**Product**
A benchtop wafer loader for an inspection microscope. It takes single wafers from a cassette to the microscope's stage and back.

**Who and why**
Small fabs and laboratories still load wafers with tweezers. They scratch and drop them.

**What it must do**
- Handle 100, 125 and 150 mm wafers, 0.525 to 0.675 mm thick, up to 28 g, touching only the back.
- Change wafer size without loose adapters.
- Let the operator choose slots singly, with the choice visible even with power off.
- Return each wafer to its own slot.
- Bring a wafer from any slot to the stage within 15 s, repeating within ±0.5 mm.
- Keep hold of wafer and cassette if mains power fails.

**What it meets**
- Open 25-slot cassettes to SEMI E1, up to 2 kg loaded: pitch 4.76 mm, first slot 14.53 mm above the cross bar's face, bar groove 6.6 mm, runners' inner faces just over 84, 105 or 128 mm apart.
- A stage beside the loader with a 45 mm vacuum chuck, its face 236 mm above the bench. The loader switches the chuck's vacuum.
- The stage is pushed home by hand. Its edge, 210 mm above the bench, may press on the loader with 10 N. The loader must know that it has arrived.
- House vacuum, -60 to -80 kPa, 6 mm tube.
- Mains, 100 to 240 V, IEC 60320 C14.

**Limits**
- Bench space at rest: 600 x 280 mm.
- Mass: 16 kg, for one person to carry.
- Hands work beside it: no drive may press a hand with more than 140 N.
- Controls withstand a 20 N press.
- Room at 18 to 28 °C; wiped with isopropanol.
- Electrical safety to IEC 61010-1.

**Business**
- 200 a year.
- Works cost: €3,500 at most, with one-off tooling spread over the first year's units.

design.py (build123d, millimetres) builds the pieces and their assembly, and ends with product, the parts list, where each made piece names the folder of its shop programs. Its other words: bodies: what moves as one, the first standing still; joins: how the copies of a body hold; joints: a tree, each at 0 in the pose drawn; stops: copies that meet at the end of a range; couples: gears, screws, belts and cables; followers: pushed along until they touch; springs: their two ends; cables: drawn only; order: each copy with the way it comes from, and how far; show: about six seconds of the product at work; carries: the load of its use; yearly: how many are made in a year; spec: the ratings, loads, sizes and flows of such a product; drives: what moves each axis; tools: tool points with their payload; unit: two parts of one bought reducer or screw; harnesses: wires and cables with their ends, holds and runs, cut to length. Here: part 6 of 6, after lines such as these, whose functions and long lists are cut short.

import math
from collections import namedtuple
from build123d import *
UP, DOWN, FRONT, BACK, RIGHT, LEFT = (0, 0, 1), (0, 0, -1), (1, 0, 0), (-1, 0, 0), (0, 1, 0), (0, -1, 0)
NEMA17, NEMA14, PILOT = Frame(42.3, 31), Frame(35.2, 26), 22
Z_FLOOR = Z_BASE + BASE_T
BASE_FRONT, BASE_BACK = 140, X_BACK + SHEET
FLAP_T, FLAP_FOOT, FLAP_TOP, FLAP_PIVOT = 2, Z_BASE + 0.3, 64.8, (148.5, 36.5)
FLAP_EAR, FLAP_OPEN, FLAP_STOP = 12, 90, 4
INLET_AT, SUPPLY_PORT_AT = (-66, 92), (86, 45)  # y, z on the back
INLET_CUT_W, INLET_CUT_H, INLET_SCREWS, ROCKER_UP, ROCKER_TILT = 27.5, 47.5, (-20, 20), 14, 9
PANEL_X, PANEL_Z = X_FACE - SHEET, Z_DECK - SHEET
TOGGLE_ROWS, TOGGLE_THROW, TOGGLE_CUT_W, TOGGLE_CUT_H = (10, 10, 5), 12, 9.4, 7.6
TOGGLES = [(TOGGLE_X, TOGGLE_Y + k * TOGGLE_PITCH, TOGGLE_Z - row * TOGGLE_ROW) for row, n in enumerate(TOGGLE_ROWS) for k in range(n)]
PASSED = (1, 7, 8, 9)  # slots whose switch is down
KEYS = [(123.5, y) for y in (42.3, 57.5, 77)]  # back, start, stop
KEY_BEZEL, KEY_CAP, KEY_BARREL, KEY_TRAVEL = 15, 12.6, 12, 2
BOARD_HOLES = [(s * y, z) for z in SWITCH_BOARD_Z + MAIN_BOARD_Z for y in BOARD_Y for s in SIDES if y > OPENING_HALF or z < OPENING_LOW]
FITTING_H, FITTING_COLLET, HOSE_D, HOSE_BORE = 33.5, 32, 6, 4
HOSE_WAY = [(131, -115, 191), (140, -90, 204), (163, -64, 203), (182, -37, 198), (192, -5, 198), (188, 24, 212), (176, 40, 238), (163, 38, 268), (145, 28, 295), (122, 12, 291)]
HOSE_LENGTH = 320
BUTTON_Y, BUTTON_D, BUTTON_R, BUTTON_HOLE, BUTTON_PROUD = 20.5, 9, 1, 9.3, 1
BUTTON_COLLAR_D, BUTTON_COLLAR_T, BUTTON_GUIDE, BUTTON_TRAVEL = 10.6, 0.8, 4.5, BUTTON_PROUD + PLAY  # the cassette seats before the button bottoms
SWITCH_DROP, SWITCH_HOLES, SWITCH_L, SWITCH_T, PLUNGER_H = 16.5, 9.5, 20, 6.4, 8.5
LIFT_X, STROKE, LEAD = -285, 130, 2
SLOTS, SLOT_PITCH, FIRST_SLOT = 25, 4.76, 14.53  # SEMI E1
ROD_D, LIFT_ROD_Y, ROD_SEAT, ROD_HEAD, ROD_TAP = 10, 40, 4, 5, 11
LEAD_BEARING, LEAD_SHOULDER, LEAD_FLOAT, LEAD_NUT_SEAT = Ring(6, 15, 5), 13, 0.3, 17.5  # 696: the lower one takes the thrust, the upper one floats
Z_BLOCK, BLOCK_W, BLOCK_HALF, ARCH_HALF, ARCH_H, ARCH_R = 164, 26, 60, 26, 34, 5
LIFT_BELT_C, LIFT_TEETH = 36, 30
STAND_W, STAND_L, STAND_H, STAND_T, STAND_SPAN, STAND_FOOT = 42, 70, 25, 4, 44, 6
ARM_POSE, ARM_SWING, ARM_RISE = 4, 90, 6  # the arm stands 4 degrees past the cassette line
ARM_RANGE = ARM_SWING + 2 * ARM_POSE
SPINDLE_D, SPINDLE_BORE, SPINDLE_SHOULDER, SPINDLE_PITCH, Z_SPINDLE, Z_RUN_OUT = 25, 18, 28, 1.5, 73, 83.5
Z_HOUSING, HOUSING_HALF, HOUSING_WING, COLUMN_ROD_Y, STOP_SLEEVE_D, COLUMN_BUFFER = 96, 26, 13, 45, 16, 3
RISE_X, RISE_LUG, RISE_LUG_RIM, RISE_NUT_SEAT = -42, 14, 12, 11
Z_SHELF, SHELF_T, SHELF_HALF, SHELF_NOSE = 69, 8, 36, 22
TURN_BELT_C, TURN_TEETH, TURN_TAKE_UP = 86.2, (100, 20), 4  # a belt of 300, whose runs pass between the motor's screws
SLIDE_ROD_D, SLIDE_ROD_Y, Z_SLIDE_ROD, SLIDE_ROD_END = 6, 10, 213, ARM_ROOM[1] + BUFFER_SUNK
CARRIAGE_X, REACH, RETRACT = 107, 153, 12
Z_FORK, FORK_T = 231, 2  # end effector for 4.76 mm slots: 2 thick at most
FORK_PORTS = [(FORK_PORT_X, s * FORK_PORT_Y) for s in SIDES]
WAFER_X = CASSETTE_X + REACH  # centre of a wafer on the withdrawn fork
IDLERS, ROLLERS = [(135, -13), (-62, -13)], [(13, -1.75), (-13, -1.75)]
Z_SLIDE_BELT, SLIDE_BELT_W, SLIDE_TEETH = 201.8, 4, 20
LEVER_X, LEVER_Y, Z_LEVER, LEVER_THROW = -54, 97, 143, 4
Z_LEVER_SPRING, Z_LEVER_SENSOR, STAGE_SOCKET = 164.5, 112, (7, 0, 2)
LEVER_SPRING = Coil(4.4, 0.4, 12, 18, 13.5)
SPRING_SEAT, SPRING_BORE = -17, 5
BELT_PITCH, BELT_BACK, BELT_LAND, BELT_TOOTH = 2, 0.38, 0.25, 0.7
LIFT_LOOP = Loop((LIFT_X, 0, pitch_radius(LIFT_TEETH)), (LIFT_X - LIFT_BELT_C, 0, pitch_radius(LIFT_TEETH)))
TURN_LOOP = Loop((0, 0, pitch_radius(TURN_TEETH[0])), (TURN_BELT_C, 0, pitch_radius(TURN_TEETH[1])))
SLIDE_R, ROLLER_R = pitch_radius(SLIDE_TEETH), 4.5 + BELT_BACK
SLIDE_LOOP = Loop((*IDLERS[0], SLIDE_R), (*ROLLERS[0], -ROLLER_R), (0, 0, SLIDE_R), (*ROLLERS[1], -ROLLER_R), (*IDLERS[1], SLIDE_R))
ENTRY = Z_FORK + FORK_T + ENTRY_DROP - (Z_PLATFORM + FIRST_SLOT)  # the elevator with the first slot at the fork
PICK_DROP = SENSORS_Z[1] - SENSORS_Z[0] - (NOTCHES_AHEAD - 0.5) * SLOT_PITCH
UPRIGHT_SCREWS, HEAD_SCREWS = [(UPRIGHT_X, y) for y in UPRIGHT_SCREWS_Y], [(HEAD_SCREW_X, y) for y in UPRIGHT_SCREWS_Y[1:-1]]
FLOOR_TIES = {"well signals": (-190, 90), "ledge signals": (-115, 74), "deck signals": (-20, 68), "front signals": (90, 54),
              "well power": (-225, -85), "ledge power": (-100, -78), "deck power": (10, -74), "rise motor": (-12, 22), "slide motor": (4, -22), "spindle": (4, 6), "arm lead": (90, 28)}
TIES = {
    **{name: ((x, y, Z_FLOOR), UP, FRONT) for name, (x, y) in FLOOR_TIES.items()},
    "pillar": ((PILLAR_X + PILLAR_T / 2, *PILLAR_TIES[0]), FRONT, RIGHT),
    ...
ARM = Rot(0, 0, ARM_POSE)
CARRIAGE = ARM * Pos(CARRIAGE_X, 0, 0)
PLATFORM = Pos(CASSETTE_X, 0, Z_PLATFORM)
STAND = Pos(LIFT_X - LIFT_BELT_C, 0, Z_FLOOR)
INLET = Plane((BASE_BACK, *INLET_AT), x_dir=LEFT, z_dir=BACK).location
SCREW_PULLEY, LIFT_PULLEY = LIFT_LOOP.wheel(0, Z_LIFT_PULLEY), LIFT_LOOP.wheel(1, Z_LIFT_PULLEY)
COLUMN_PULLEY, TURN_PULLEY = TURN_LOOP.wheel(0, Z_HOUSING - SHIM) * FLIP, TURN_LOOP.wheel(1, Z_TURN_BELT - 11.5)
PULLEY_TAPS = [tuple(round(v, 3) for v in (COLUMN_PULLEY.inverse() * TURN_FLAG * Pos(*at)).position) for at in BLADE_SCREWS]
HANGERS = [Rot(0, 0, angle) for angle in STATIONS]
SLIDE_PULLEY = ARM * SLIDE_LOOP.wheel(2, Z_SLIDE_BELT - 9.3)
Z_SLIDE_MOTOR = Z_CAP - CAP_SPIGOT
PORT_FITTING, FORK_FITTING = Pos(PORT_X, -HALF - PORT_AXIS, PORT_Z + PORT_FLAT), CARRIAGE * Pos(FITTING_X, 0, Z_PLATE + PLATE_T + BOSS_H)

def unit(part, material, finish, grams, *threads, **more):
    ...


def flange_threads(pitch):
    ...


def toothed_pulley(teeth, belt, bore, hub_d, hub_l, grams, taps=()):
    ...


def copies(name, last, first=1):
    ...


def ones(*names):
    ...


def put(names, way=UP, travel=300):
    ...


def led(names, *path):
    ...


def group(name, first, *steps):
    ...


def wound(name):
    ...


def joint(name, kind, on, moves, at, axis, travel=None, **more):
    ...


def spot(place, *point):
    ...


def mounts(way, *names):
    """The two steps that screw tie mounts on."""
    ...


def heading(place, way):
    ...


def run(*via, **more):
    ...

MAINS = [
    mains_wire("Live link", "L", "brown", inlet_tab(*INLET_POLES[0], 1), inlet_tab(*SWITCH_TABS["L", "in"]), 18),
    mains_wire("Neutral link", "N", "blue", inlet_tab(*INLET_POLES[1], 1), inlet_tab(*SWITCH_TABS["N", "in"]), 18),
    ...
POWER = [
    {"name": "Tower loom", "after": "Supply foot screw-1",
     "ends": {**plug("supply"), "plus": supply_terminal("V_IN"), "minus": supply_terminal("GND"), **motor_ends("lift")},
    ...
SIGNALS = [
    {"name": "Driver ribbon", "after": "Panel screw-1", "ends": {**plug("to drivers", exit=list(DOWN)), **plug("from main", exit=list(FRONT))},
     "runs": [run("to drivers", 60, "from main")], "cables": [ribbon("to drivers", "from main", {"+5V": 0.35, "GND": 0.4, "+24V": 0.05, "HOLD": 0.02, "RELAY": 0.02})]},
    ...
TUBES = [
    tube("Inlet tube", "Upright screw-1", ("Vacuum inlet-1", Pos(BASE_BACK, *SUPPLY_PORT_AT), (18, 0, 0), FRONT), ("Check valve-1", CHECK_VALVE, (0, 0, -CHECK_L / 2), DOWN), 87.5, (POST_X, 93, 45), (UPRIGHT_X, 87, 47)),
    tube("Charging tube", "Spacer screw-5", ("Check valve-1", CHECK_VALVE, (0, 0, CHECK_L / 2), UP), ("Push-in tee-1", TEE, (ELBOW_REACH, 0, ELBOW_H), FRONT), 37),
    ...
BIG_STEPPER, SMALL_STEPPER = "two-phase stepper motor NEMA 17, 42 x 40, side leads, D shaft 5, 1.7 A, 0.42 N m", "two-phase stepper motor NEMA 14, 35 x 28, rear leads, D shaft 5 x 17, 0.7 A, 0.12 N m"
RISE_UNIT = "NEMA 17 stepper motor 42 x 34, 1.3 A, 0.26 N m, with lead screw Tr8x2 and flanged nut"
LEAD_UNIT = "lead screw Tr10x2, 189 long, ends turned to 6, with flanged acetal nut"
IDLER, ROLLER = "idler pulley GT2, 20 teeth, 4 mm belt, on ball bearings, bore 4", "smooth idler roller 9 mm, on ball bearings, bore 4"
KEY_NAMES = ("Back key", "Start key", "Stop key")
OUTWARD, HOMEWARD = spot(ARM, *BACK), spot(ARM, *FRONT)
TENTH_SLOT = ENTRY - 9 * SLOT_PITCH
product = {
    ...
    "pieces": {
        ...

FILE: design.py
        "Column buffer": unit("buffer washer 10.4 x 18 x 3", "rubber PU", "black rubber", 0.6),
        "Slide buffer": unit("buffer washer 6.4 x 11 x 4", "rubber PU", "black rubber", 0.3),
        "Lead screw": unit(LEAD_UNIT, "stainless steel 303", "stainless steel", 100),
        "Lead nut": unit(LEAD_UNIT, "acetal", "white plastic", 7),
        "Lift motor": unit(BIG_STEPPER, "laminated steel", "black paint", 276, *flange_threads(NEMA17.pitch)),
        "Lift motor shaft": unit(BIG_STEPPER, "stainless steel 303", "ground steel", 4),
        "Turn motor": unit(BIG_STEPPER, "laminated steel", "black paint", 276, *flange_threads(NEMA17.pitch)),
        "Turn motor shaft": unit(BIG_STEPPER, "stainless steel 303", "ground steel", 4),
        "Slide motor": unit(SMALL_STEPPER, "laminated steel", "black paint", 137, *flange_threads(NEMA14.pitch)),
        "Slide motor shaft": unit(SMALL_STEPPER, "stainless steel 303", "ground steel", 3),
        "Rise motor": unit(RISE_UNIT, "laminated steel", "black paint", 220, *flange_threads(NEMA17.pitch)),
        "Rise screw": unit(RISE_UNIT, "stainless steel 303", "stainless steel", 18),
        "Rise nut": unit(RISE_UNIT, "brass", "brass", 12),
        "Screw pulley": toothed_pulley(LIFT_TEETH, 6, LEAD_BEARING.bore, 16, 7, 9),
        "Lift pulley": toothed_pulley(LIFT_TEETH, 6, 5, 16, 7, 10),
        "Column pulley": toothed_pulley(TURN_TEETH[0], 6, SPINDLE_D, 36, 5.5, 72, PULLEY_TAPS),
        "Turn pulley": toothed_pulley(TURN_TEETH[1], 6, 5, 14, 7, 5),
        "Slide pulley": toothed_pulley(SLIDE_TEETH, SLIDE_BELT_W, 5, 14, 6, 4),
        "Idler": unit(IDLER, "aluminium 6061", "aluminium", 2),
        "Idler hub": unit(IDLER, "bearing steel", "ground steel", 0.7),
        "Roller": unit(ROLLER, "bearing steel", "ground steel", 1.2),
        "Roller hub": unit(ROLLER, "bearing steel", "ground steel", 0.7),
        **{name: unit(f"timing belt round-tooth 2 mm, {width} wide, endless, {BELT_PITCH * loop.teeth} long, {loop.teeth} teeth", "rubber PU", "black rubber", round(loop.teeth * width / 400, 1), flexible=True)
           for name, loop, width in (("Lift belt", LIFT_LOOP, 6), ("Turn belt", TURN_LOOP, 6), ("Slide belt", SLIDE_LOOP, SLIDE_BELT_W))},
    },
    "bodies": {
        "cabinet": ["Base plate-1"],
        "platform": ones("Platform", "Right guide", "Left guide", "Locator", "Switch holder", "Cassette switch", "Platform cleat", "Lift table", "Lift block", "Lead nut")
        + copies("Guide screw", 4) + copies("Guide pin", 2) + copies("Locator screw", 3) + copies("Rest stud", 4) + copies("Levelling spring", 4) + copies("Levelling nut", 4) + copies("Holder screw", 2)
        + copies("Switch screw", 2) + copies("Platform cleat screw", 2) + copies("Table screw", 6) + copies("Lift cheek", 2) + copies("Cheek screw", 4) + copies("Cheek dowel", 4) + copies("Lift sensor", 4)
        + copies("Lift sensor screw", 8) + copies("Lift bush", 2) + copies("Lead nut pin", 2) + ["Spacer-4", "Cable clip-2", "Spacer screw-4"],
        "cassette button": ["Cassette button-1"],
        "plunger": ["Switch plunger-1"],
        "lead screw": ones("Lead screw", "Screw pulley", "Pulley screw") + copies("Lead bearing inner", 2),
        "lift rotor": ["Lift motor shaft-1", "Lift pulley-1", "Pulley screw-2"],
        "housing": ones("Spindle housing", "Bearing sleeve", "Sleeve screw", "Rise nut", "Rise flag", "Turn motor plate", "Turn motor", "Turn belt") + copies("Rise nut pin", 2) + copies("Flag screw", 2) + copies("Column bush", 2)
        + copies("Column bearing outer", 2) + copies("Motor plate screw", 2) + copies("Turn motor screw", 4) + copies("Turn motor washer", 4) + copies("Sensor hanger", 2) + copies("Hanger washer", 4)
        + copies("Hanger screw", 4) + copies("Turn sensor", 2) + copies("Turn sensor screw", 4) + [f"{piece}-{len(TIES)}" for piece in ("Tie mount", "Tie screw")],
        "rise rotor": ["Rise screw-1"],
        "turn rotor": ["Turn motor shaft-1", "Turn pulley-1", "Pulley screw-4"],
        "arm": ones("Column", "Spindle spacer", "Spindle bush", "Spindle nut", "Stop pin", "Turn flag", "Lead insert", "Lead sleeve", "Column cap", "Column pulley", "Column shim", "Arm base", "Arm back", "Arm front", "Arm cover", "Slide motor", "Slide belt", "Idler nut", "Arm board") + ["Pulley screw-3"]
        + copies("Column bearing inner", 2) + copies("Turn flag screw", 2) + copies("Arm screw", 4) + copies("Arm end screw", 6) + copies("Arm cover screw", 4) + copies("Slide rod", 2) + copies("Toothed washer", 2) + copies("Slide rod screw", 2) + copies("Slide buffer", 4)
        + copies("Slide motor screw", 4) + copies("Idler hub", 2) + copies("Roller hub", 2) + copies("Idler pin", 4) + copies("Board washer", 3) + copies("Sensor board screw", 3),
        "slide rotor": ["Slide motor shaft-1", "Slide pulley-1", "Pulley screw-5"],
        **{f"{name.lower()} {k}": [f"{name}-{k}"] for name in ("Idler", "Roller") for k in (1, 2)},
        "fork": ones("Slider", "Slider magnet", "Belt grip", "Carriage plate", "Jack screw", "Fork", "Fork foil", "Fork seal") + ["Swivel base-2", "Swivel body-2", "Swivel guide-2"]
        + copies("Slide bush", 4) + copies("Grip screw", 2) + copies("Yoke", 2) + copies("Yoke screw", 4) + copies("Carriage screw", 4) + copies("Fork screw", 6),
        "stage lever": ones("Stage lever", "Lever post", "Lever tip", "Tip screw"),
        "flap": ["Flap-1"] + copies("Flap ear", 2),
        "rocker": ["Mains rocker-1"],
        **{name.lower(): ones(name) for name in KEY_NAMES},
        **{f"toggle {k}": [f"Slot toggle-{k}"] for k in range(1, SLOTS + 1)},
    },
    "joins": [
        *[[lug, "Front cover-1", "weld"] for lug in copies("Cover lug", 4)],  # spot welds
        *[[lug, "Tower cover-1", "weld"] for lug in copies("Cover lug", 6, 5)],
        *[[ear, "Flap-1", "weld"] for ear in copies("Flap ear", 2)],
        *[[f"Clinch nut-{k}", f"Cover lug-{k}", "press"] for k in range(1, 7)],
        *[[part, "Panel stay-1", "press"] for part in copies("Stay nut", 2)],
        *[[post, "Control panel-1", "press"] for post in copies("Board standoff", len(BOARD_HOLES))],
        *[[switch, "Switch board-1", "solder"] for switch in copies("Slot switch", SLOTS)],
        *[[pin, "Platform-1", "press"] for pin in copies("Guide pin", 2) + copies("Rest stud", 4)],
        *[[pin, "Base plate-1", "press"] for pin in copies("Base dowel", 4)],
        *[[pin, "Lift block-1", "press"] for pin in copies("Lead nut pin", 2) + copies("Cheek dowel", 4)],
        *[[part, "Spindle housing-1", "press"] for part in copies("Rise nut pin", 2) + copies("Column bearing outer", 2)],
        *[[part, "Lead screw-1", "press"] for part in copies("Lead bearing inner", 2)],
        *[[bush, f"{holder}-1", "glue"] for name, n, holder in (("Lift bush", 2, "Lift block"), ("Column bush", 2, "Spindle housing"), ("Slide bush", 4, "Slider")) for bush in copies(name, n)],  # retaining compound
        ["Lift block-1", "Lead nut-1", "rests"], ["Spindle housing-1", "Rise nut-1", "rests"],
        *[[washer, "Base plate-1", "glue"] for washer in copies("Lift buffer", 2)],
        *[[washer, "Head plate-1", "glue"] for washer in copies("Lift buffer", 4, 3)],
        *[[washer, "Column bridge-1", "glue"] for washer in copies("Column buffer", 2)],
        *[[washer, "Arm back-1", "glue"] for washer in copies("Slide buffer", 2)],
        *[[washer, "Arm front-1", "glue"] for washer in copies("Slide buffer", 4, 3)],
        ["Lead bearing outer-1", "Screw pedestal-1", "press"], ["Clinch nut-7", "Mains panel-1", "press"], ["Clinch nut-8", "Supply bracket-1", "press"], ["Stop pin-1", "Column-1", "press"],
        ["Lever pin-1", "Lever bracket-1", "press"], ["Spindle bush-1", "Column-1", "snap"], ["Display filter-1", "Control panel-1", "glue"], ["Flap magnet-1", "Control panel-1", "glue"],
        ["Lead insert-1", "Column-1", "press"], ["Lead sleeve-1", "Arm base-1", "press"], ["Lever post-1", "Stage lever-1", "press"],
        ["Slider magnet-1", "Slider-1", "glue"], ["Fork foil-1", "Fork-1", "glue"], ["Pipe clip-1", "Check valve-1", "clamp"],
        ["Lamp-1", "Lamp holder-1", "press"],  # as sold
    ],
    "joints": [
        joint("elevator", "slide", "cabinet", "platform", (LIFT_X, LIFT_ROD_Y, Z_BLOCK), UP, (-STROKE, 0)),
        joint("elevator screw", "hinge", "cabinet", "lead screw", (LIFT_X, 0, Z_FLOOR), UP),
        joint("elevator motor", "hinge", "cabinet", "lift rotor", spot(STAND, 0, 0, STAND_H), UP),
        joint("arm rise", "slide", "cabinet", "housing", (0, COLUMN_ROD_Y, Z_HOUSING), UP, (0, ARM_RISE)),
        joint("rise motor", "hinge", "cabinet", "rise rotor", (RISE_X, 0, Z_SHELF), UP),
        joint("arm turn", "hinge", "housing", "arm", (0, 0, Z_HOUSING), UP, (-ARM_RANGE, 0)),
        joint("turn motor", "hinge", "housing", "turn rotor", (TURN_BELT_C, 0, Z_HOUSING), UP),
        joint("fork slide", "slide", "arm", "fork", spot(CARRIAGE, 0, SLIDE_ROD_Y, Z_SLIDE_ROD), OUTWARD, (-RETRACT, REACH), after={"arm turn": -ARM_POSE, "elevator": ENTRY}),
        joint("slide motor", "hinge", "arm", "slide rotor", (0, 0, Z_SLIDE_MOTOR), UP),
        *[joint(f"{name} {k}", "hinge", "arm", f"{name} {k}", spot(ARM, *at, Z_SLIDE_BELT), UP) for name, places in (("idler", IDLERS), ("roller", ROLLERS)) for k, at in enumerate(places, 1)],
        joint("cassette button", "slide", "platform", "cassette button", spot(PLATFORM, 0, BUTTON_Y, 0), DOWN, (0, BUTTON_TRAVEL)),
        joint("cassette switch", "slide", "platform", "plunger", spot(PLATFORM, 0, BUTTON_Y, -SWITCH_DROP), DOWN, (0, BUTTON_TRAVEL), holds_by=ones("Cassette switch", "Switch plunger")),
        joint("stage lever", "hinge", "cabinet", "stage lever", (LEVER_X, LEVER_Y, Z_LEVER), LEFT, (0, LEVER_THROW)),
        joint("flap", "hinge", "cabinet", "flap", (FLAP_PIVOT[0], 0, FLAP_PIVOT[1]), RIGHT, (0, FLAP_OPEN), holds_by=ones("Flap magnet", "Flap")),
        joint("mains switch", "hinge", "cabinet", "rocker", spot(INLET, 0, ROCKER_UP, 2), UP, (0, 2 * ROCKER_TILT), holds_by=ones("Mains inlet", "Mains rocker")),
        *[joint(name.lower(), "slide", "cabinet", name.lower(), (*KEYS[k], PANEL_Z), DOWN, (0, KEY_TRAVEL), holds_by=[f"Key body-{k + 1}", f"{name}-1"]) for k, name in enumerate(KEY_NAMES)],
        *[joint(f"slot {k}", "hinge", "cabinet", f"toggle {k}", at, LEFT if k in PASSED else RIGHT, (0, 2 * TOGGLE_THROW), holds_by=[f"Slot switch-{k}", f"Slot toggle-{k}"]) for k, at in enumerate(TOGGLES, 1)],
    ],
    "stops": [
        {"joint": "elevator", "at": 0, "between": ["Lift bush-1", "Lift buffer-3"]},
        {"joint": "elevator", "at": -STROKE, "between": ["Lift bush-1", "Lift buffer-1"]},
        {"joint": "arm rise", "at": 0, "between": ["Column bush-1", "Stop sleeve-1"]},
        {"joint": "arm rise", "at": ARM_RISE, "between": ["Column bush-1", "Column buffer-1"]},
        *[{"joint": "arm turn", "at": at, "between": ones("Stop pin", "Spindle housing")} for at in (0, -ARM_RANGE)],
        {"joint": "fork slide", "at": REACH, "between": ["Slide bush-1", "Slide buffer-1"]},
        {"joint": "fork slide", "at": -RETRACT, "between": ["Slide bush-3", "Slide buffer-3"]},
        {"joint": "cassette button", "at": 0, "between": ones("Cassette button", "Locator")},
        {"joint": "cassette button", "at": BUTTON_TRAVEL, "between": ones("Cassette button", "Platform")},
        *[{"joint": "stage lever", "at": at, "between": ones("Stage lever", "Lever bracket")} for at in (0, LEVER_THROW)],
        {"joint": "flap", "at": 0, "between": ones("Flap", "Front cover")},
        {"joint": "flap", "at": FLAP_OPEN, "between": ones("Flap", "Base plate")},
    ],
    "couples": [
        {"follows": "elevator screw", "drive": "elevator", "ratio": -360 / LEAD, "between": ones("Lead screw", "Lead nut"), "unit": True},
        {"follows": "elevator motor", "drive": "elevator screw", "ratio": 1, "between": ones("Lift pulley", "Screw pulley"), "belt": "Lift belt-1"},
        {"follows": "rise motor", "drive": "arm rise", "ratio": -360 / LEAD, "between": ones("Rise screw", "Rise nut"), "unit": True},
        {"follows": "turn motor", "drive": "arm turn", "ratio": TURN_TEETH[0] / TURN_TEETH[1], "between": ones("Turn pulley", "Column pulley"), "belt": "Turn belt-1"},
        {"follows": "slide motor", "drive": "fork slide", "ratio": -math.degrees(1 / SLIDE_R), "between": ones("Slide pulley", "Belt grip"), "belt": "Slide belt-1"},
        *[{"follows": f"idler {k}", "drive": "slide motor", "ratio": 1, "between": [f"Idler-{k}", "Slide pulley-1"], "belt": "Slide belt-1"} for k in (1, 2)],
        *[{"follows": f"roller {k}", "drive": "slide motor", "between": [f"Roller-{k}", "Slide pulley-1"], "belt": "Slide belt-1", "crossed": True} for k in (1, 2)],
    ],
    "followers": [{"joint": "cassette button", "between": ones("Cassette button", "Switch plunger"), "toward": 1}],
    "springs": [{"copy": "Lever spring-1", "from": ["cabinet", [LEVER_X + SPRING_SEAT, LEVER_Y, Z_LEVER_SPRING]], "to": ["stage lever", [LEVER_X + SPRING_SEAT + LEVER_SPRING.fitted, LEVER_Y, Z_LEVER_SPRING]]}],
    # Ratings: at most half of each motor's holding torque at its set current; the lead screws pass 30 % and lock themselves; the belts bear 26 and 17 N.
    "drives": [
        {"joint": "elevator", "by": ones("Lift motor", "Lift motor shaft"), "rated": 43, "peak": 63, "speed": 20, "brake": False},
        {"joint": "arm rise", "by": ones("Rise motor", "Rise screw"), "rated": 55, "peak": 75, "speed": 10, "brake": False},
        {"joint": "arm turn", "by": ones("Turn motor", "Turn motor shaft"), "rated": 0.65, "peak": 0.8, "speed": 90, "brake": False},
        {"joint": "fork slide", "by": ones("Slide motor", "Slide motor shaft"), "rated": 6, "peak": 9, "speed": 160, "brake": False},
    ],
    "tools": [
        {"on": "Platform-1", "at": spot(PLATFORM, 0, 0, 0), "payload_kg": 2},
        {"on": "Fork-1", "at": spot(ARM, WAFER_X, 0, Z_FORK + FORK_T), "payload_kg": 0.03},
    ],
    "carries": [{"on": ones("Platform"), "newtons": 20}],
    # Supplies
    #   Mains 100 to 240 V, 0.7 A: inlet with 2 A slow fuse, Live and Neutral link, two-pole switch, Mains leads, covered terminals of the power supply.
    #   Earth: Inlet earth to its own stud, screwed through the base and locked by a nut; Supply earth on to the supply; toothed washers bond the tower cover and the supply's bracket, bare countersinks the walls,
    #   and a plated hole of the driver board the 0 V rail.
    #   24 V, 0.95 A: power supply, Tower loom, 1.25 A slow fuse on the driver board; a relay passes it on to the stepper drivers.
    #   24 V, 0.21 A while both valves are pulsed, behind a 0.5 A fuse of its own: both valves and vacuum switches, the wafer sensor and the relay's coil.
    #   5 V, 0.35 A: converter and 0.63 A fuse on the driver board, Driver ribbon to the main board, Switch ribbon on to the slot switches and display.
    # Driver board
    #   Rise motor 0.6 A: J2, Rise motor leads. Slide motor 0.7 A: J3, Slide motor leads, through the hollow spindle.
    #   Turn motor 1.2 A: J4, Turn motor leads. Lift motor 0.4 A: J5, Tower loom.
    #   Valve, in pulses of 65 mA, and vacuum switch of the fork: J6, Valve leads; of the stage's chuck: J8, Stage valve leads.
    #   VALVE and STAGE_VALVE time the pulses, VALVE_WAY sets their polarity.
    # Main board
    #   Keys and lamp: J3, Key leads. The relay's coil is fed through the stop key's break contact 21-22, then the start key's make contact 21-24 or the relay's own:
    #   stop cuts the motors' supply until start is pressed, and leaves the vacuum on.
    #   Rise, stage and wafer sensors: J4, Column loom. A wafer that stands out of the cassette blocks the elevator.
    #   Turn sensors: J8, Turn sensor leads. The arm centres on both edges of the flag, and the fork goes out only while a beam is dark.
    #   Slot and limit sensors and cassette switch: J5, Elevator loom; a missed notch stops the elevator. Fork sensors: J6, Arm lead; the elevator indexes only with the fork in.
    # Vacuum: inlet, Inlet tube, check valve, Charging tube, tee, tank, Tank tube, valve, Filter tube, filter, Port tube, hose port, Fork hose, carriage plate, fork channel, two ports.
    #   Both valves latch, and are pulsed one way for vacuum and the other way to vent: fork and chuck keep their grip through a loss of power, a blown fuse or a reset.
    #   From the tee: Stage tube, stage valve, elbow under the base for the hose of the microscope's chuck. Each valve is left vented while its fork or chuck is empty, so that the tank does not drain.
    "harnesses": [
        *MAINS, *POWER, *SIGNALS, *TUBES,
        {"name": "Fork hose",
         "ends": {"port": {"on": "Swivel body-1", "by": "fitting", "at": spot(PORT_FITTING, 0, 0, FITTING_H), "out": list(UP)},
                  "fork": {"on": "Swivel body-2", "by": "fitting", "at": spot(FORK_FITTING, 0, 0, FITTING_H), "out": list(UP)}},
         "runs": [run("port", HOSE_LENGTH, *HOSE_WAY, "fork")],
         "cables": [{"kind": "PU hose 6x4 blue", "d": HOSE_D, "from": "port", "to": "fork"}]},
    ],
    # Set screws, the spindle nut and all screws on moving bodies go in with medium thread locker, which no join names
    "order": [
        {"put": ["Base plate-1"]}, put(copies("Base dowel", 4)),
        put(copies("Foot nut", 4), DOWN), put(copies("Foot", 4), DOWN),
        put("Dock block-1", DOWN), put(copies("Dock block screw", 2)), put("Dock nut-1", RIGHT), put("Dock screw-1", RIGHT),
        *mounts(UP, *FLOOR_TIES),
        group("valves", "Manifold-1", put(copies("Manifold seal", 4)), put(ones("Vacuum valve", "Vacuum switch")), put(copies("Valve screw", 4)),
              put("Push-in fitting-1", BACK), put("Breather-1", FRONT), put("Push-in elbow-1", RIGHT)),
        group("stage valves", "Stage manifold-1", put(copies("Manifold seal", 8, 5)), put(["Stage valve-1", "Vacuum switch-2"]), put(copies("Valve screw", 8, 5)),
              put("Port plug-1", FRONT), put("Breather-2", BACK), put("Push-in elbow-2", LEFT), put("Outlet seal-1", DOWN)),
        group("filter", "Vacuum filter-1", put("Filter bowl-1", BACK)),
        group("inlet cap", "Tank cap-1", put("Tank seal-1", LEFT), put("Tank foot-1", RIGHT), put(copies("Tank cap screw", 2), RIGHT), put("Push-in tee-1", RIGHT)),
        group("outlet cap", "Tank cap-2", put("Tank seal-2", RIGHT), put("Tank foot-2", LEFT), put(copies("Tank cap screw", 4, 3), LEFT), put("Push-in elbow-3", LEFT)),
        group("tank", "Tank shell-1", put("@inlet cap", RIGHT), put("@outlet cap", LEFT)),
        put("Push-in elbow-5", DOWN), put("@valves"), put("@stage valves"), put("@filter"), put("@tank"), put(copies("Tank screw", 4) + copies("Filter screw", 2) + copies("Manifold screw", 4)),
        group("check valve", "Check valve-1", put("Pipe clip-1", FRONT)), put("Spacer-5"), put("@check valve"), put("Spacer screw-5"),
        put(copies("Driver standoff", 4)), put("Driver board-1"), put(copies("Driver screw", 4)),
        put(copies("Ledge pillar", 2) + ["Tube pillar-1"]), put(copies("Pillar screw", 3), DOWN), put("Tube clip-1"), put("Tube clip screw-1"),
        put("Vacuum panel-1"), put(copies("Rear panel screw", 4, 3)), put("Vacuum inlet-1", BACK), led("Vacuum inlet nut-1", (40, 0, 0), (0, 0, 200)),
        put("Earth stud-1", DOWN), put("Earth washer-1"), put("Earth nut-1"),

        group("rise drive", "Motor shelf-1", put(ones("Rise motor", "Rise screw"), DOWN), put(copies("Rise motor screw", 4)), put("Column upright-1", BACK), put(copies("Shelf screw", 2), BACK),
              *mounts(FRONT, "pillar", "pillar low"), put(copies("Board spacer", 2), BACK), put("Wafer sensor-1", BACK), put(copies("Wafer sensor screw", 2), BACK)),
        put("@rise drive"), put(copies("Column upright screw", 2), DOWN), put("Rise nut-1"),
        put("Rise sensor-1", FRONT), put(copies("Rise sensor screw", 2), FRONT),
        put(copies("Column rod", 2)), put("Column rod screw-1", DOWN), put(copies("Stop sleeve", 2)),
        group("spindle", "Spindle housing-1", put(copies("Column bush", 2)), put("Bearing sleeve-1"), put("Sleeve screw-1", BACK),
              put(ones("Column bearing inner", "Column bearing outer"), DOWN), put("Spindle spacer-1"), put(["Column bearing inner-2", "Column bearing outer-2"]),
              put(copies("Rise nut pin", 2), DOWN), put("Rise flag-1"), put(copies("Flag screw", 2)),
              put("Turn motor plate-1", DOWN), put(copies("Motor plate screw", 2), DOWN), *mounts(UP, "motor plate"), put(ones("Turn motor", "Turn motor shaft")),
              group("column", "Column-1", put("Stop pin-1", DOWN)), put("@column"), put("Spindle bush-1", DOWN), put("Column shim-1", DOWN),
              group("column pulley", "Column pulley-1", put("Pulley screw-3", heading(COLUMN_PULLEY, FRONT))), put("@column pulley", DOWN), put("Spindle nut-1", DOWN),
              group("turn pulley", "Turn pulley-1", put("Pulley screw-4", heading(TURN_PULLEY, FRONT))), put("@turn pulley", DOWN),
              wound("Turn belt-1"), put(copies("Turn motor washer", 4), DOWN), put(copies("Turn motor screw", 4), DOWN), put("Turn flag-1", DOWN), put(copies("Turn flag screw", 2), DOWN),
              *[step for k, hanger in enumerate(HANGERS, 1) for step in (
                  group(f"turn sensor {k}", f"Sensor hanger-{k}", put(f"Turn sensor-{k}", heading(hanger, BACK)), put(copies("Turn sensor screw", 2 * k, 2 * k - 1), heading(hanger, BACK))),
                  put(f"@turn sensor {k}", heading(hanger, FRONT)))],
              put(copies("Hanger washer", 4)), put(copies("Hanger screw", 4))),
        put("@spindle"), put("Column rod screw-2", DOWN),
        group("bridge", "Column bridge-1", put(copies("Column buffer", 2), DOWN), *mounts(RIGHT, "bridge 1", "bridge 2")),
        put("@bridge"), put(copies("Bridge screw", 2)),
        group("slide drive", "Column cap-1", put(ones("Slide motor", "Slide motor shaft"), DOWN), put(copies("Slide motor screw", 4)),
              group("slide pulley", "Slide pulley-1", put("Pulley screw-5", heading(SLIDE_PULLEY, FRONT))), put("@slide pulley")),
        put("Lead insert-1"), put("@slide drive"),  # the plugs of both leads are dropped through the spindle first, and the insert goes in round the leads
        group("stay", "Panel stay-1", put(copies("Stay nut", 2), DOWN)), put("@stay"), put(copies("Stay foot screw", 2)),
        put("Rear deck-1"), put(copies("Ledge screw", 2)), put(copies("Partition screw", 2), BACK),

        put("Panel foot-1"),
        group("panel", "Control panel-1", put(copies("Board standoff", len(BOARD_HOLES)), FRONT), put("Flap magnet-1", FRONT), put("Display filter-1", BACK),
              group("switch board", "Switch board-1", put(copies("Slot switch", SLOTS) + copies("Slot toggle", SLOTS), FRONT)), put("@switch board", BACK),
              put("Main board-1", BACK), put(copies("Board screw", len(BOARD_HOLES)), BACK),
              *[put([f"Key body-{k}", f"{name}-1"]) for k, name in enumerate(KEY_NAMES, 1)], put(copies("Key nut", 3), DOWN, 40), put(ones("Lamp holder", "Lamp")), put("Lamp nut-1", DOWN)),
        put("@panel"), led(copies("Panel screw", 2), (0, 0, 30), (0, 300, 0)), put(copies("Stay screw", 2)),
        *[group(f"lug {k}", f"Cover lug-{k}", put(f"Clinch nut-{k}", LEFT if k % 2 else RIGHT)) for k in range(1, 7)],
        group("front cover", "Front cover-1", *[put(f"@lug {k}", DOWN) for k in range(1, 5)]), led("@front cover", (0, 0, 6), (13, 0, 0), (0, 0, 200)),

        group("arm", "Arm base-1", put(copies("Idler", 2) + copies("Idler hub", 2)), put(copies("Roller", 2) + copies("Roller hub", 2)), put("Idler nut-1", DOWN), put(copies("Idler pin", 4)),
              put(ones("Arm back", "Arm front")), put(copies("Arm end screw", 6), DOWN),
              led(copies("Slide buffer", 2), spot(ARM, 10, 0, 0), (0, 0, 50)), led(copies("Slide buffer", 4, 3), spot(ARM, -10, 0, 0), (0, 0, 50))),
        put("@arm"), put(copies("Arm screw", 4)), put("Lead sleeve-1"),
        put(copies("Board washer", 3)), put("Arm board-1"), put(copies("Sensor board screw", 3)), put("Belt grip-1"), wound("Slide belt-1"),
        group("slider", "Slider-1", put(copies("Slide bush", 2), OUTWARD), put(copies("Slide bush", 4, 3), HOMEWARD), put("Slider magnet-1", DOWN)),
        put("@slider"), put(copies("Slide rod", 2), OUTWARD), put(copies("Toothed washer", 2), HOMEWARD), put(copies("Slide rod screw", 2), HOMEWARD), put(copies("Grip screw", 2)),
        put("Arm cover-1"), put(copies("Arm cover screw", 4)), put("Yoke-1", heading(ARM, RIGHT)), put("Yoke-2", heading(ARM, LEFT)), put(copies("Yoke screw", 4)),
        group("fork", "Carriage plate-1", put("Fork seal-1", DOWN), group("blade", "Fork-1", put("Fork foil-1", DOWN)), put("@blade", DOWN), put(copies("Fork screw", 6), DOWN),
              put("Jack screw-1"), put(["Swivel base-2", "Swivel body-2", "Swivel guide-2"])),
        put("@fork"), put(copies("Carriage screw", 4)),

        group("lift drive", "Motor stand-1", put(ones("Lift motor", "Lift motor shaft")), put(copies("Lift motor screw", 4), DOWN),
              group("lift pulley", "Lift pulley-1", put("Pulley screw-2", heading(LIFT_PULLEY, FRONT))), put("@lift pulley", DOWN)),
        put(copies("Lift rod", 2)), put("Lift rod screw-1", DOWN), put(copies("Lift buffer", 2)),
        group("lift", "Lift block-1", put(copies("Lift bush", 2), DOWN), put(copies("Cheek dowel", 2), RIGHT), put(copies("Cheek dowel", 4, 3), LEFT),
              put(copies("Lead nut pin", 2), DOWN), put(ones("Lead screw", "Lead nut"), DOWN),
              group("pedestal", "Screw pedestal-1", put(ones("Lead bearing inner", "Lead bearing outer"))), put("@pedestal", DOWN), put(["Lead bearing inner-2", "Lead bearing outer-2"]),
              group("screw pulley", "Screw pulley-1", put("Pulley screw-1", heading(SCREW_PULLEY, FRONT))), put("@screw pulley", DOWN),
              put("Lift cheek-1", RIGHT), put(copies("Cheek screw", 2), RIGHT), put(copies("Lift sensor", 2), RIGHT), put(copies("Lift sensor screw", 4), RIGHT),
              put("Lift cheek-2", LEFT), put(copies("Cheek screw", 4, 3), LEFT), put(copies("Lift sensor", 4, 3), LEFT), put(copies("Lift sensor screw", 8, 5), LEFT),
              put("Lift table-1"), put(copies("Table screw", 6))),
        put("@lift"), put("Lift rod screw-2", DOWN), put(copies("Pedestal screw", 2), DOWN), put("@lift drive"), wound("Lift belt-1"), put(copies("Stand washer", 4)), put(copies("Stand screw", 4)),
        group("slot post", "Tower post-1", put("Slot strip-1", FRONT), put(copies("Strip screw", 2), FRONT), *mounts(RIGHT, "right post 2", "right post 3")), put("@slot post"),
        group("limit post", "Tower post-2", put("Limit strip-1", FRONT), put(copies("Strip screw", 4, 3), FRONT), *mounts(LEFT, "left post 1", "left post 2", "left post 3")), put("@limit post"),
        put(copies("Post screw", 2), DOWN),
        group("upright", "Tower upright-1", put(copies("Grease hole screw", 2), FRONT)), put("@upright"), put(copies("Upright screw", len(UPRIGHT_SCREWS)), DOWN),
        group("head", "Head plate-1", put(copies("Lift buffer", 4, 3), DOWN)),
        put("@head"), put(copies("Head screw", 5)),
        group("platform", "Platform-1", put(copies("Guide pin", 2)), put(ones("Right guide", "Left guide")), put(copies("Guide screw", 4)),
              put("Cassette button-1"), put("Locator-1"), put(copies("Locator screw", 3)),
              put("Switch holder-1", DOWN), put(copies("Holder screw", 2), DOWN), put(ones("Cassette switch", "Switch plunger"), DOWN), put(copies("Switch screw", 2), LEFT),
              put("Platform cleat-1", DOWN), put(copies("Platform cleat screw", 2), DOWN), put(copies("Rest stud", 4))),
        put(copies("Levelling spring", 4)), put("@platform"), led(copies("Levelling nut", 4), (0, 0, -80), (0, 300, 0)),
        put(copies("Spacer", 4, 3), BACK), put(copies("Cable clip", 2), BACK), put(copies("Spacer screw", 4, 3), BACK),

        group("supply", "Supply bracket-1", put("Clinch nut-8", FRONT), put("Power supply-1", BACK), put(copies("Bonding washer", 7, 4), FRONT), put(copies("Supply screw", 4), FRONT), *mounts(BACK, "bracket")),
        put(copies("Spacer", 2), BACK), put("@supply", BACK), put(copies("Spacer screw", 2), BACK), led(copies("Supply foot screw", 2), (0, 0, 20), (-200, 0, 0)),
        group("mains panel", "Mains panel-1", put("Clinch nut-7", FRONT)), put("@mains panel", BACK), led(copies("Rear panel screw", 2), (0, 0, 30), (0, -200, 0)),
        put(ones("Mains inlet", "Mains rocker"), BACK), put(copies("Inlet screw", 2), BACK), led(copies("Inlet nut", 2), (10, 0, 0), (0, 0, 35), (0, -200, 0)),
        *[put(name, UP, 20) for k in (1, 2) for name in (f"Earth spring washer-{k}", f"Earth nut-{k + 1}")], put("Terminal cover-1", BACK),

        group("tower cover", "Tower cover-1", put("@lug 5", DOWN), put("@lug 6", DOWN)), put("@tower cover"), put(copies("Bonding washer", 3), BACK), put(copies("Back screw", 3), BACK),
        group("right wall", "Lever bracket-1", put("Lever pin-1", LEFT), put("Right wall-1", RIGHT), put(copies("Bracket screw", 3), LEFT), put("Lever spring-1", FRONT),
              group("lever", "Stage lever-1", put("Lever post-1")), put("@lever", LEFT), put("Lever keeper-1", LEFT), put(copies("Keeper screw", 2), LEFT),
              put("Stage sensor-1", FRONT), put("Stage sensor screw-1"), put("Lever tip-1"), put("Tip screw-1")),
        put("@right wall", RIGHT), put(copies("Wall screw", 5), RIGHT),
        group("left wall", "Left wall-1", put("Hose port-1", LEFT), put("Port nut-1", RIGHT), put("Push-in elbow-4", RIGHT), put(ones("Swivel base", "Swivel body", "Swivel guide"))),
        put("@left wall", LEFT), put(copies("Wall screw", 10, 6), LEFT),
        group("flap", "Flap-1", put(copies("Flap ear", 2), BACK), led("Flap bush-1", (0, -20, 0), (-50, 0, 0)), led("Flap bush-2", (0, 20, 0), (-50, 0, 0))),
        put("@flap", FRONT), put("Flap screw-1", RIGHT), put("Flap screw-2", LEFT),
    ],
    "show": [
        {"move": {"start key": KEY_TRAVEL, "fork slide": -RETRACT}, "seconds": 0.3},
        {"move": {"start key": 0, "elevator": TENTH_SLOT, "arm turn": -ARM_POSE}, "seconds": 2.35},
        {"move": {"fork slide": REACH}, "seconds": 1.05},
        {"move": {"elevator": TENTH_SLOT - PICK_DROP}, "seconds": 0.2},
        {"move": {"fork slide": -RETRACT}, "seconds": 1.05},
        {"move": {"arm turn": -ARM_POSE - ARM_SWING, "arm rise": ARM_RISE, "stage lever": LEVER_THROW}, "seconds": 1},
        {"move": {"fork slide": REACH}, "seconds": 1.05},
        {"move": {"arm rise": 0}, "seconds": 0.6},
        {"move": {"fork slide": -RETRACT}, "seconds": 1.05},
    ],
    "spec": {
        "grams": 14000,
        "size": [520, 243, 273],  # without the hose
        "wafer": 150, "volts": 230, "watts": 50,
        "flows": [{"of": "vacuum", "bar": -0.8, "in": [BASE_BACK - 8, *SUPPLY_PORT_AT], "out": spot(CARRIAGE, *FORK_PORTS[0], Z_FORK + FORK_T / 2), "bore": 0.8}],
        "mates": [["Fork-1", "end effector 150"], ["Locator-1", "cassette H-bar 150"], *[[part, "push-in 6"] for part in ones("Vacuum inlet") + copies("Swivel body", 2) + ["Push-in elbow-5"]], ["Mains inlet-1", "IEC 60320 C14"]],
    },
}
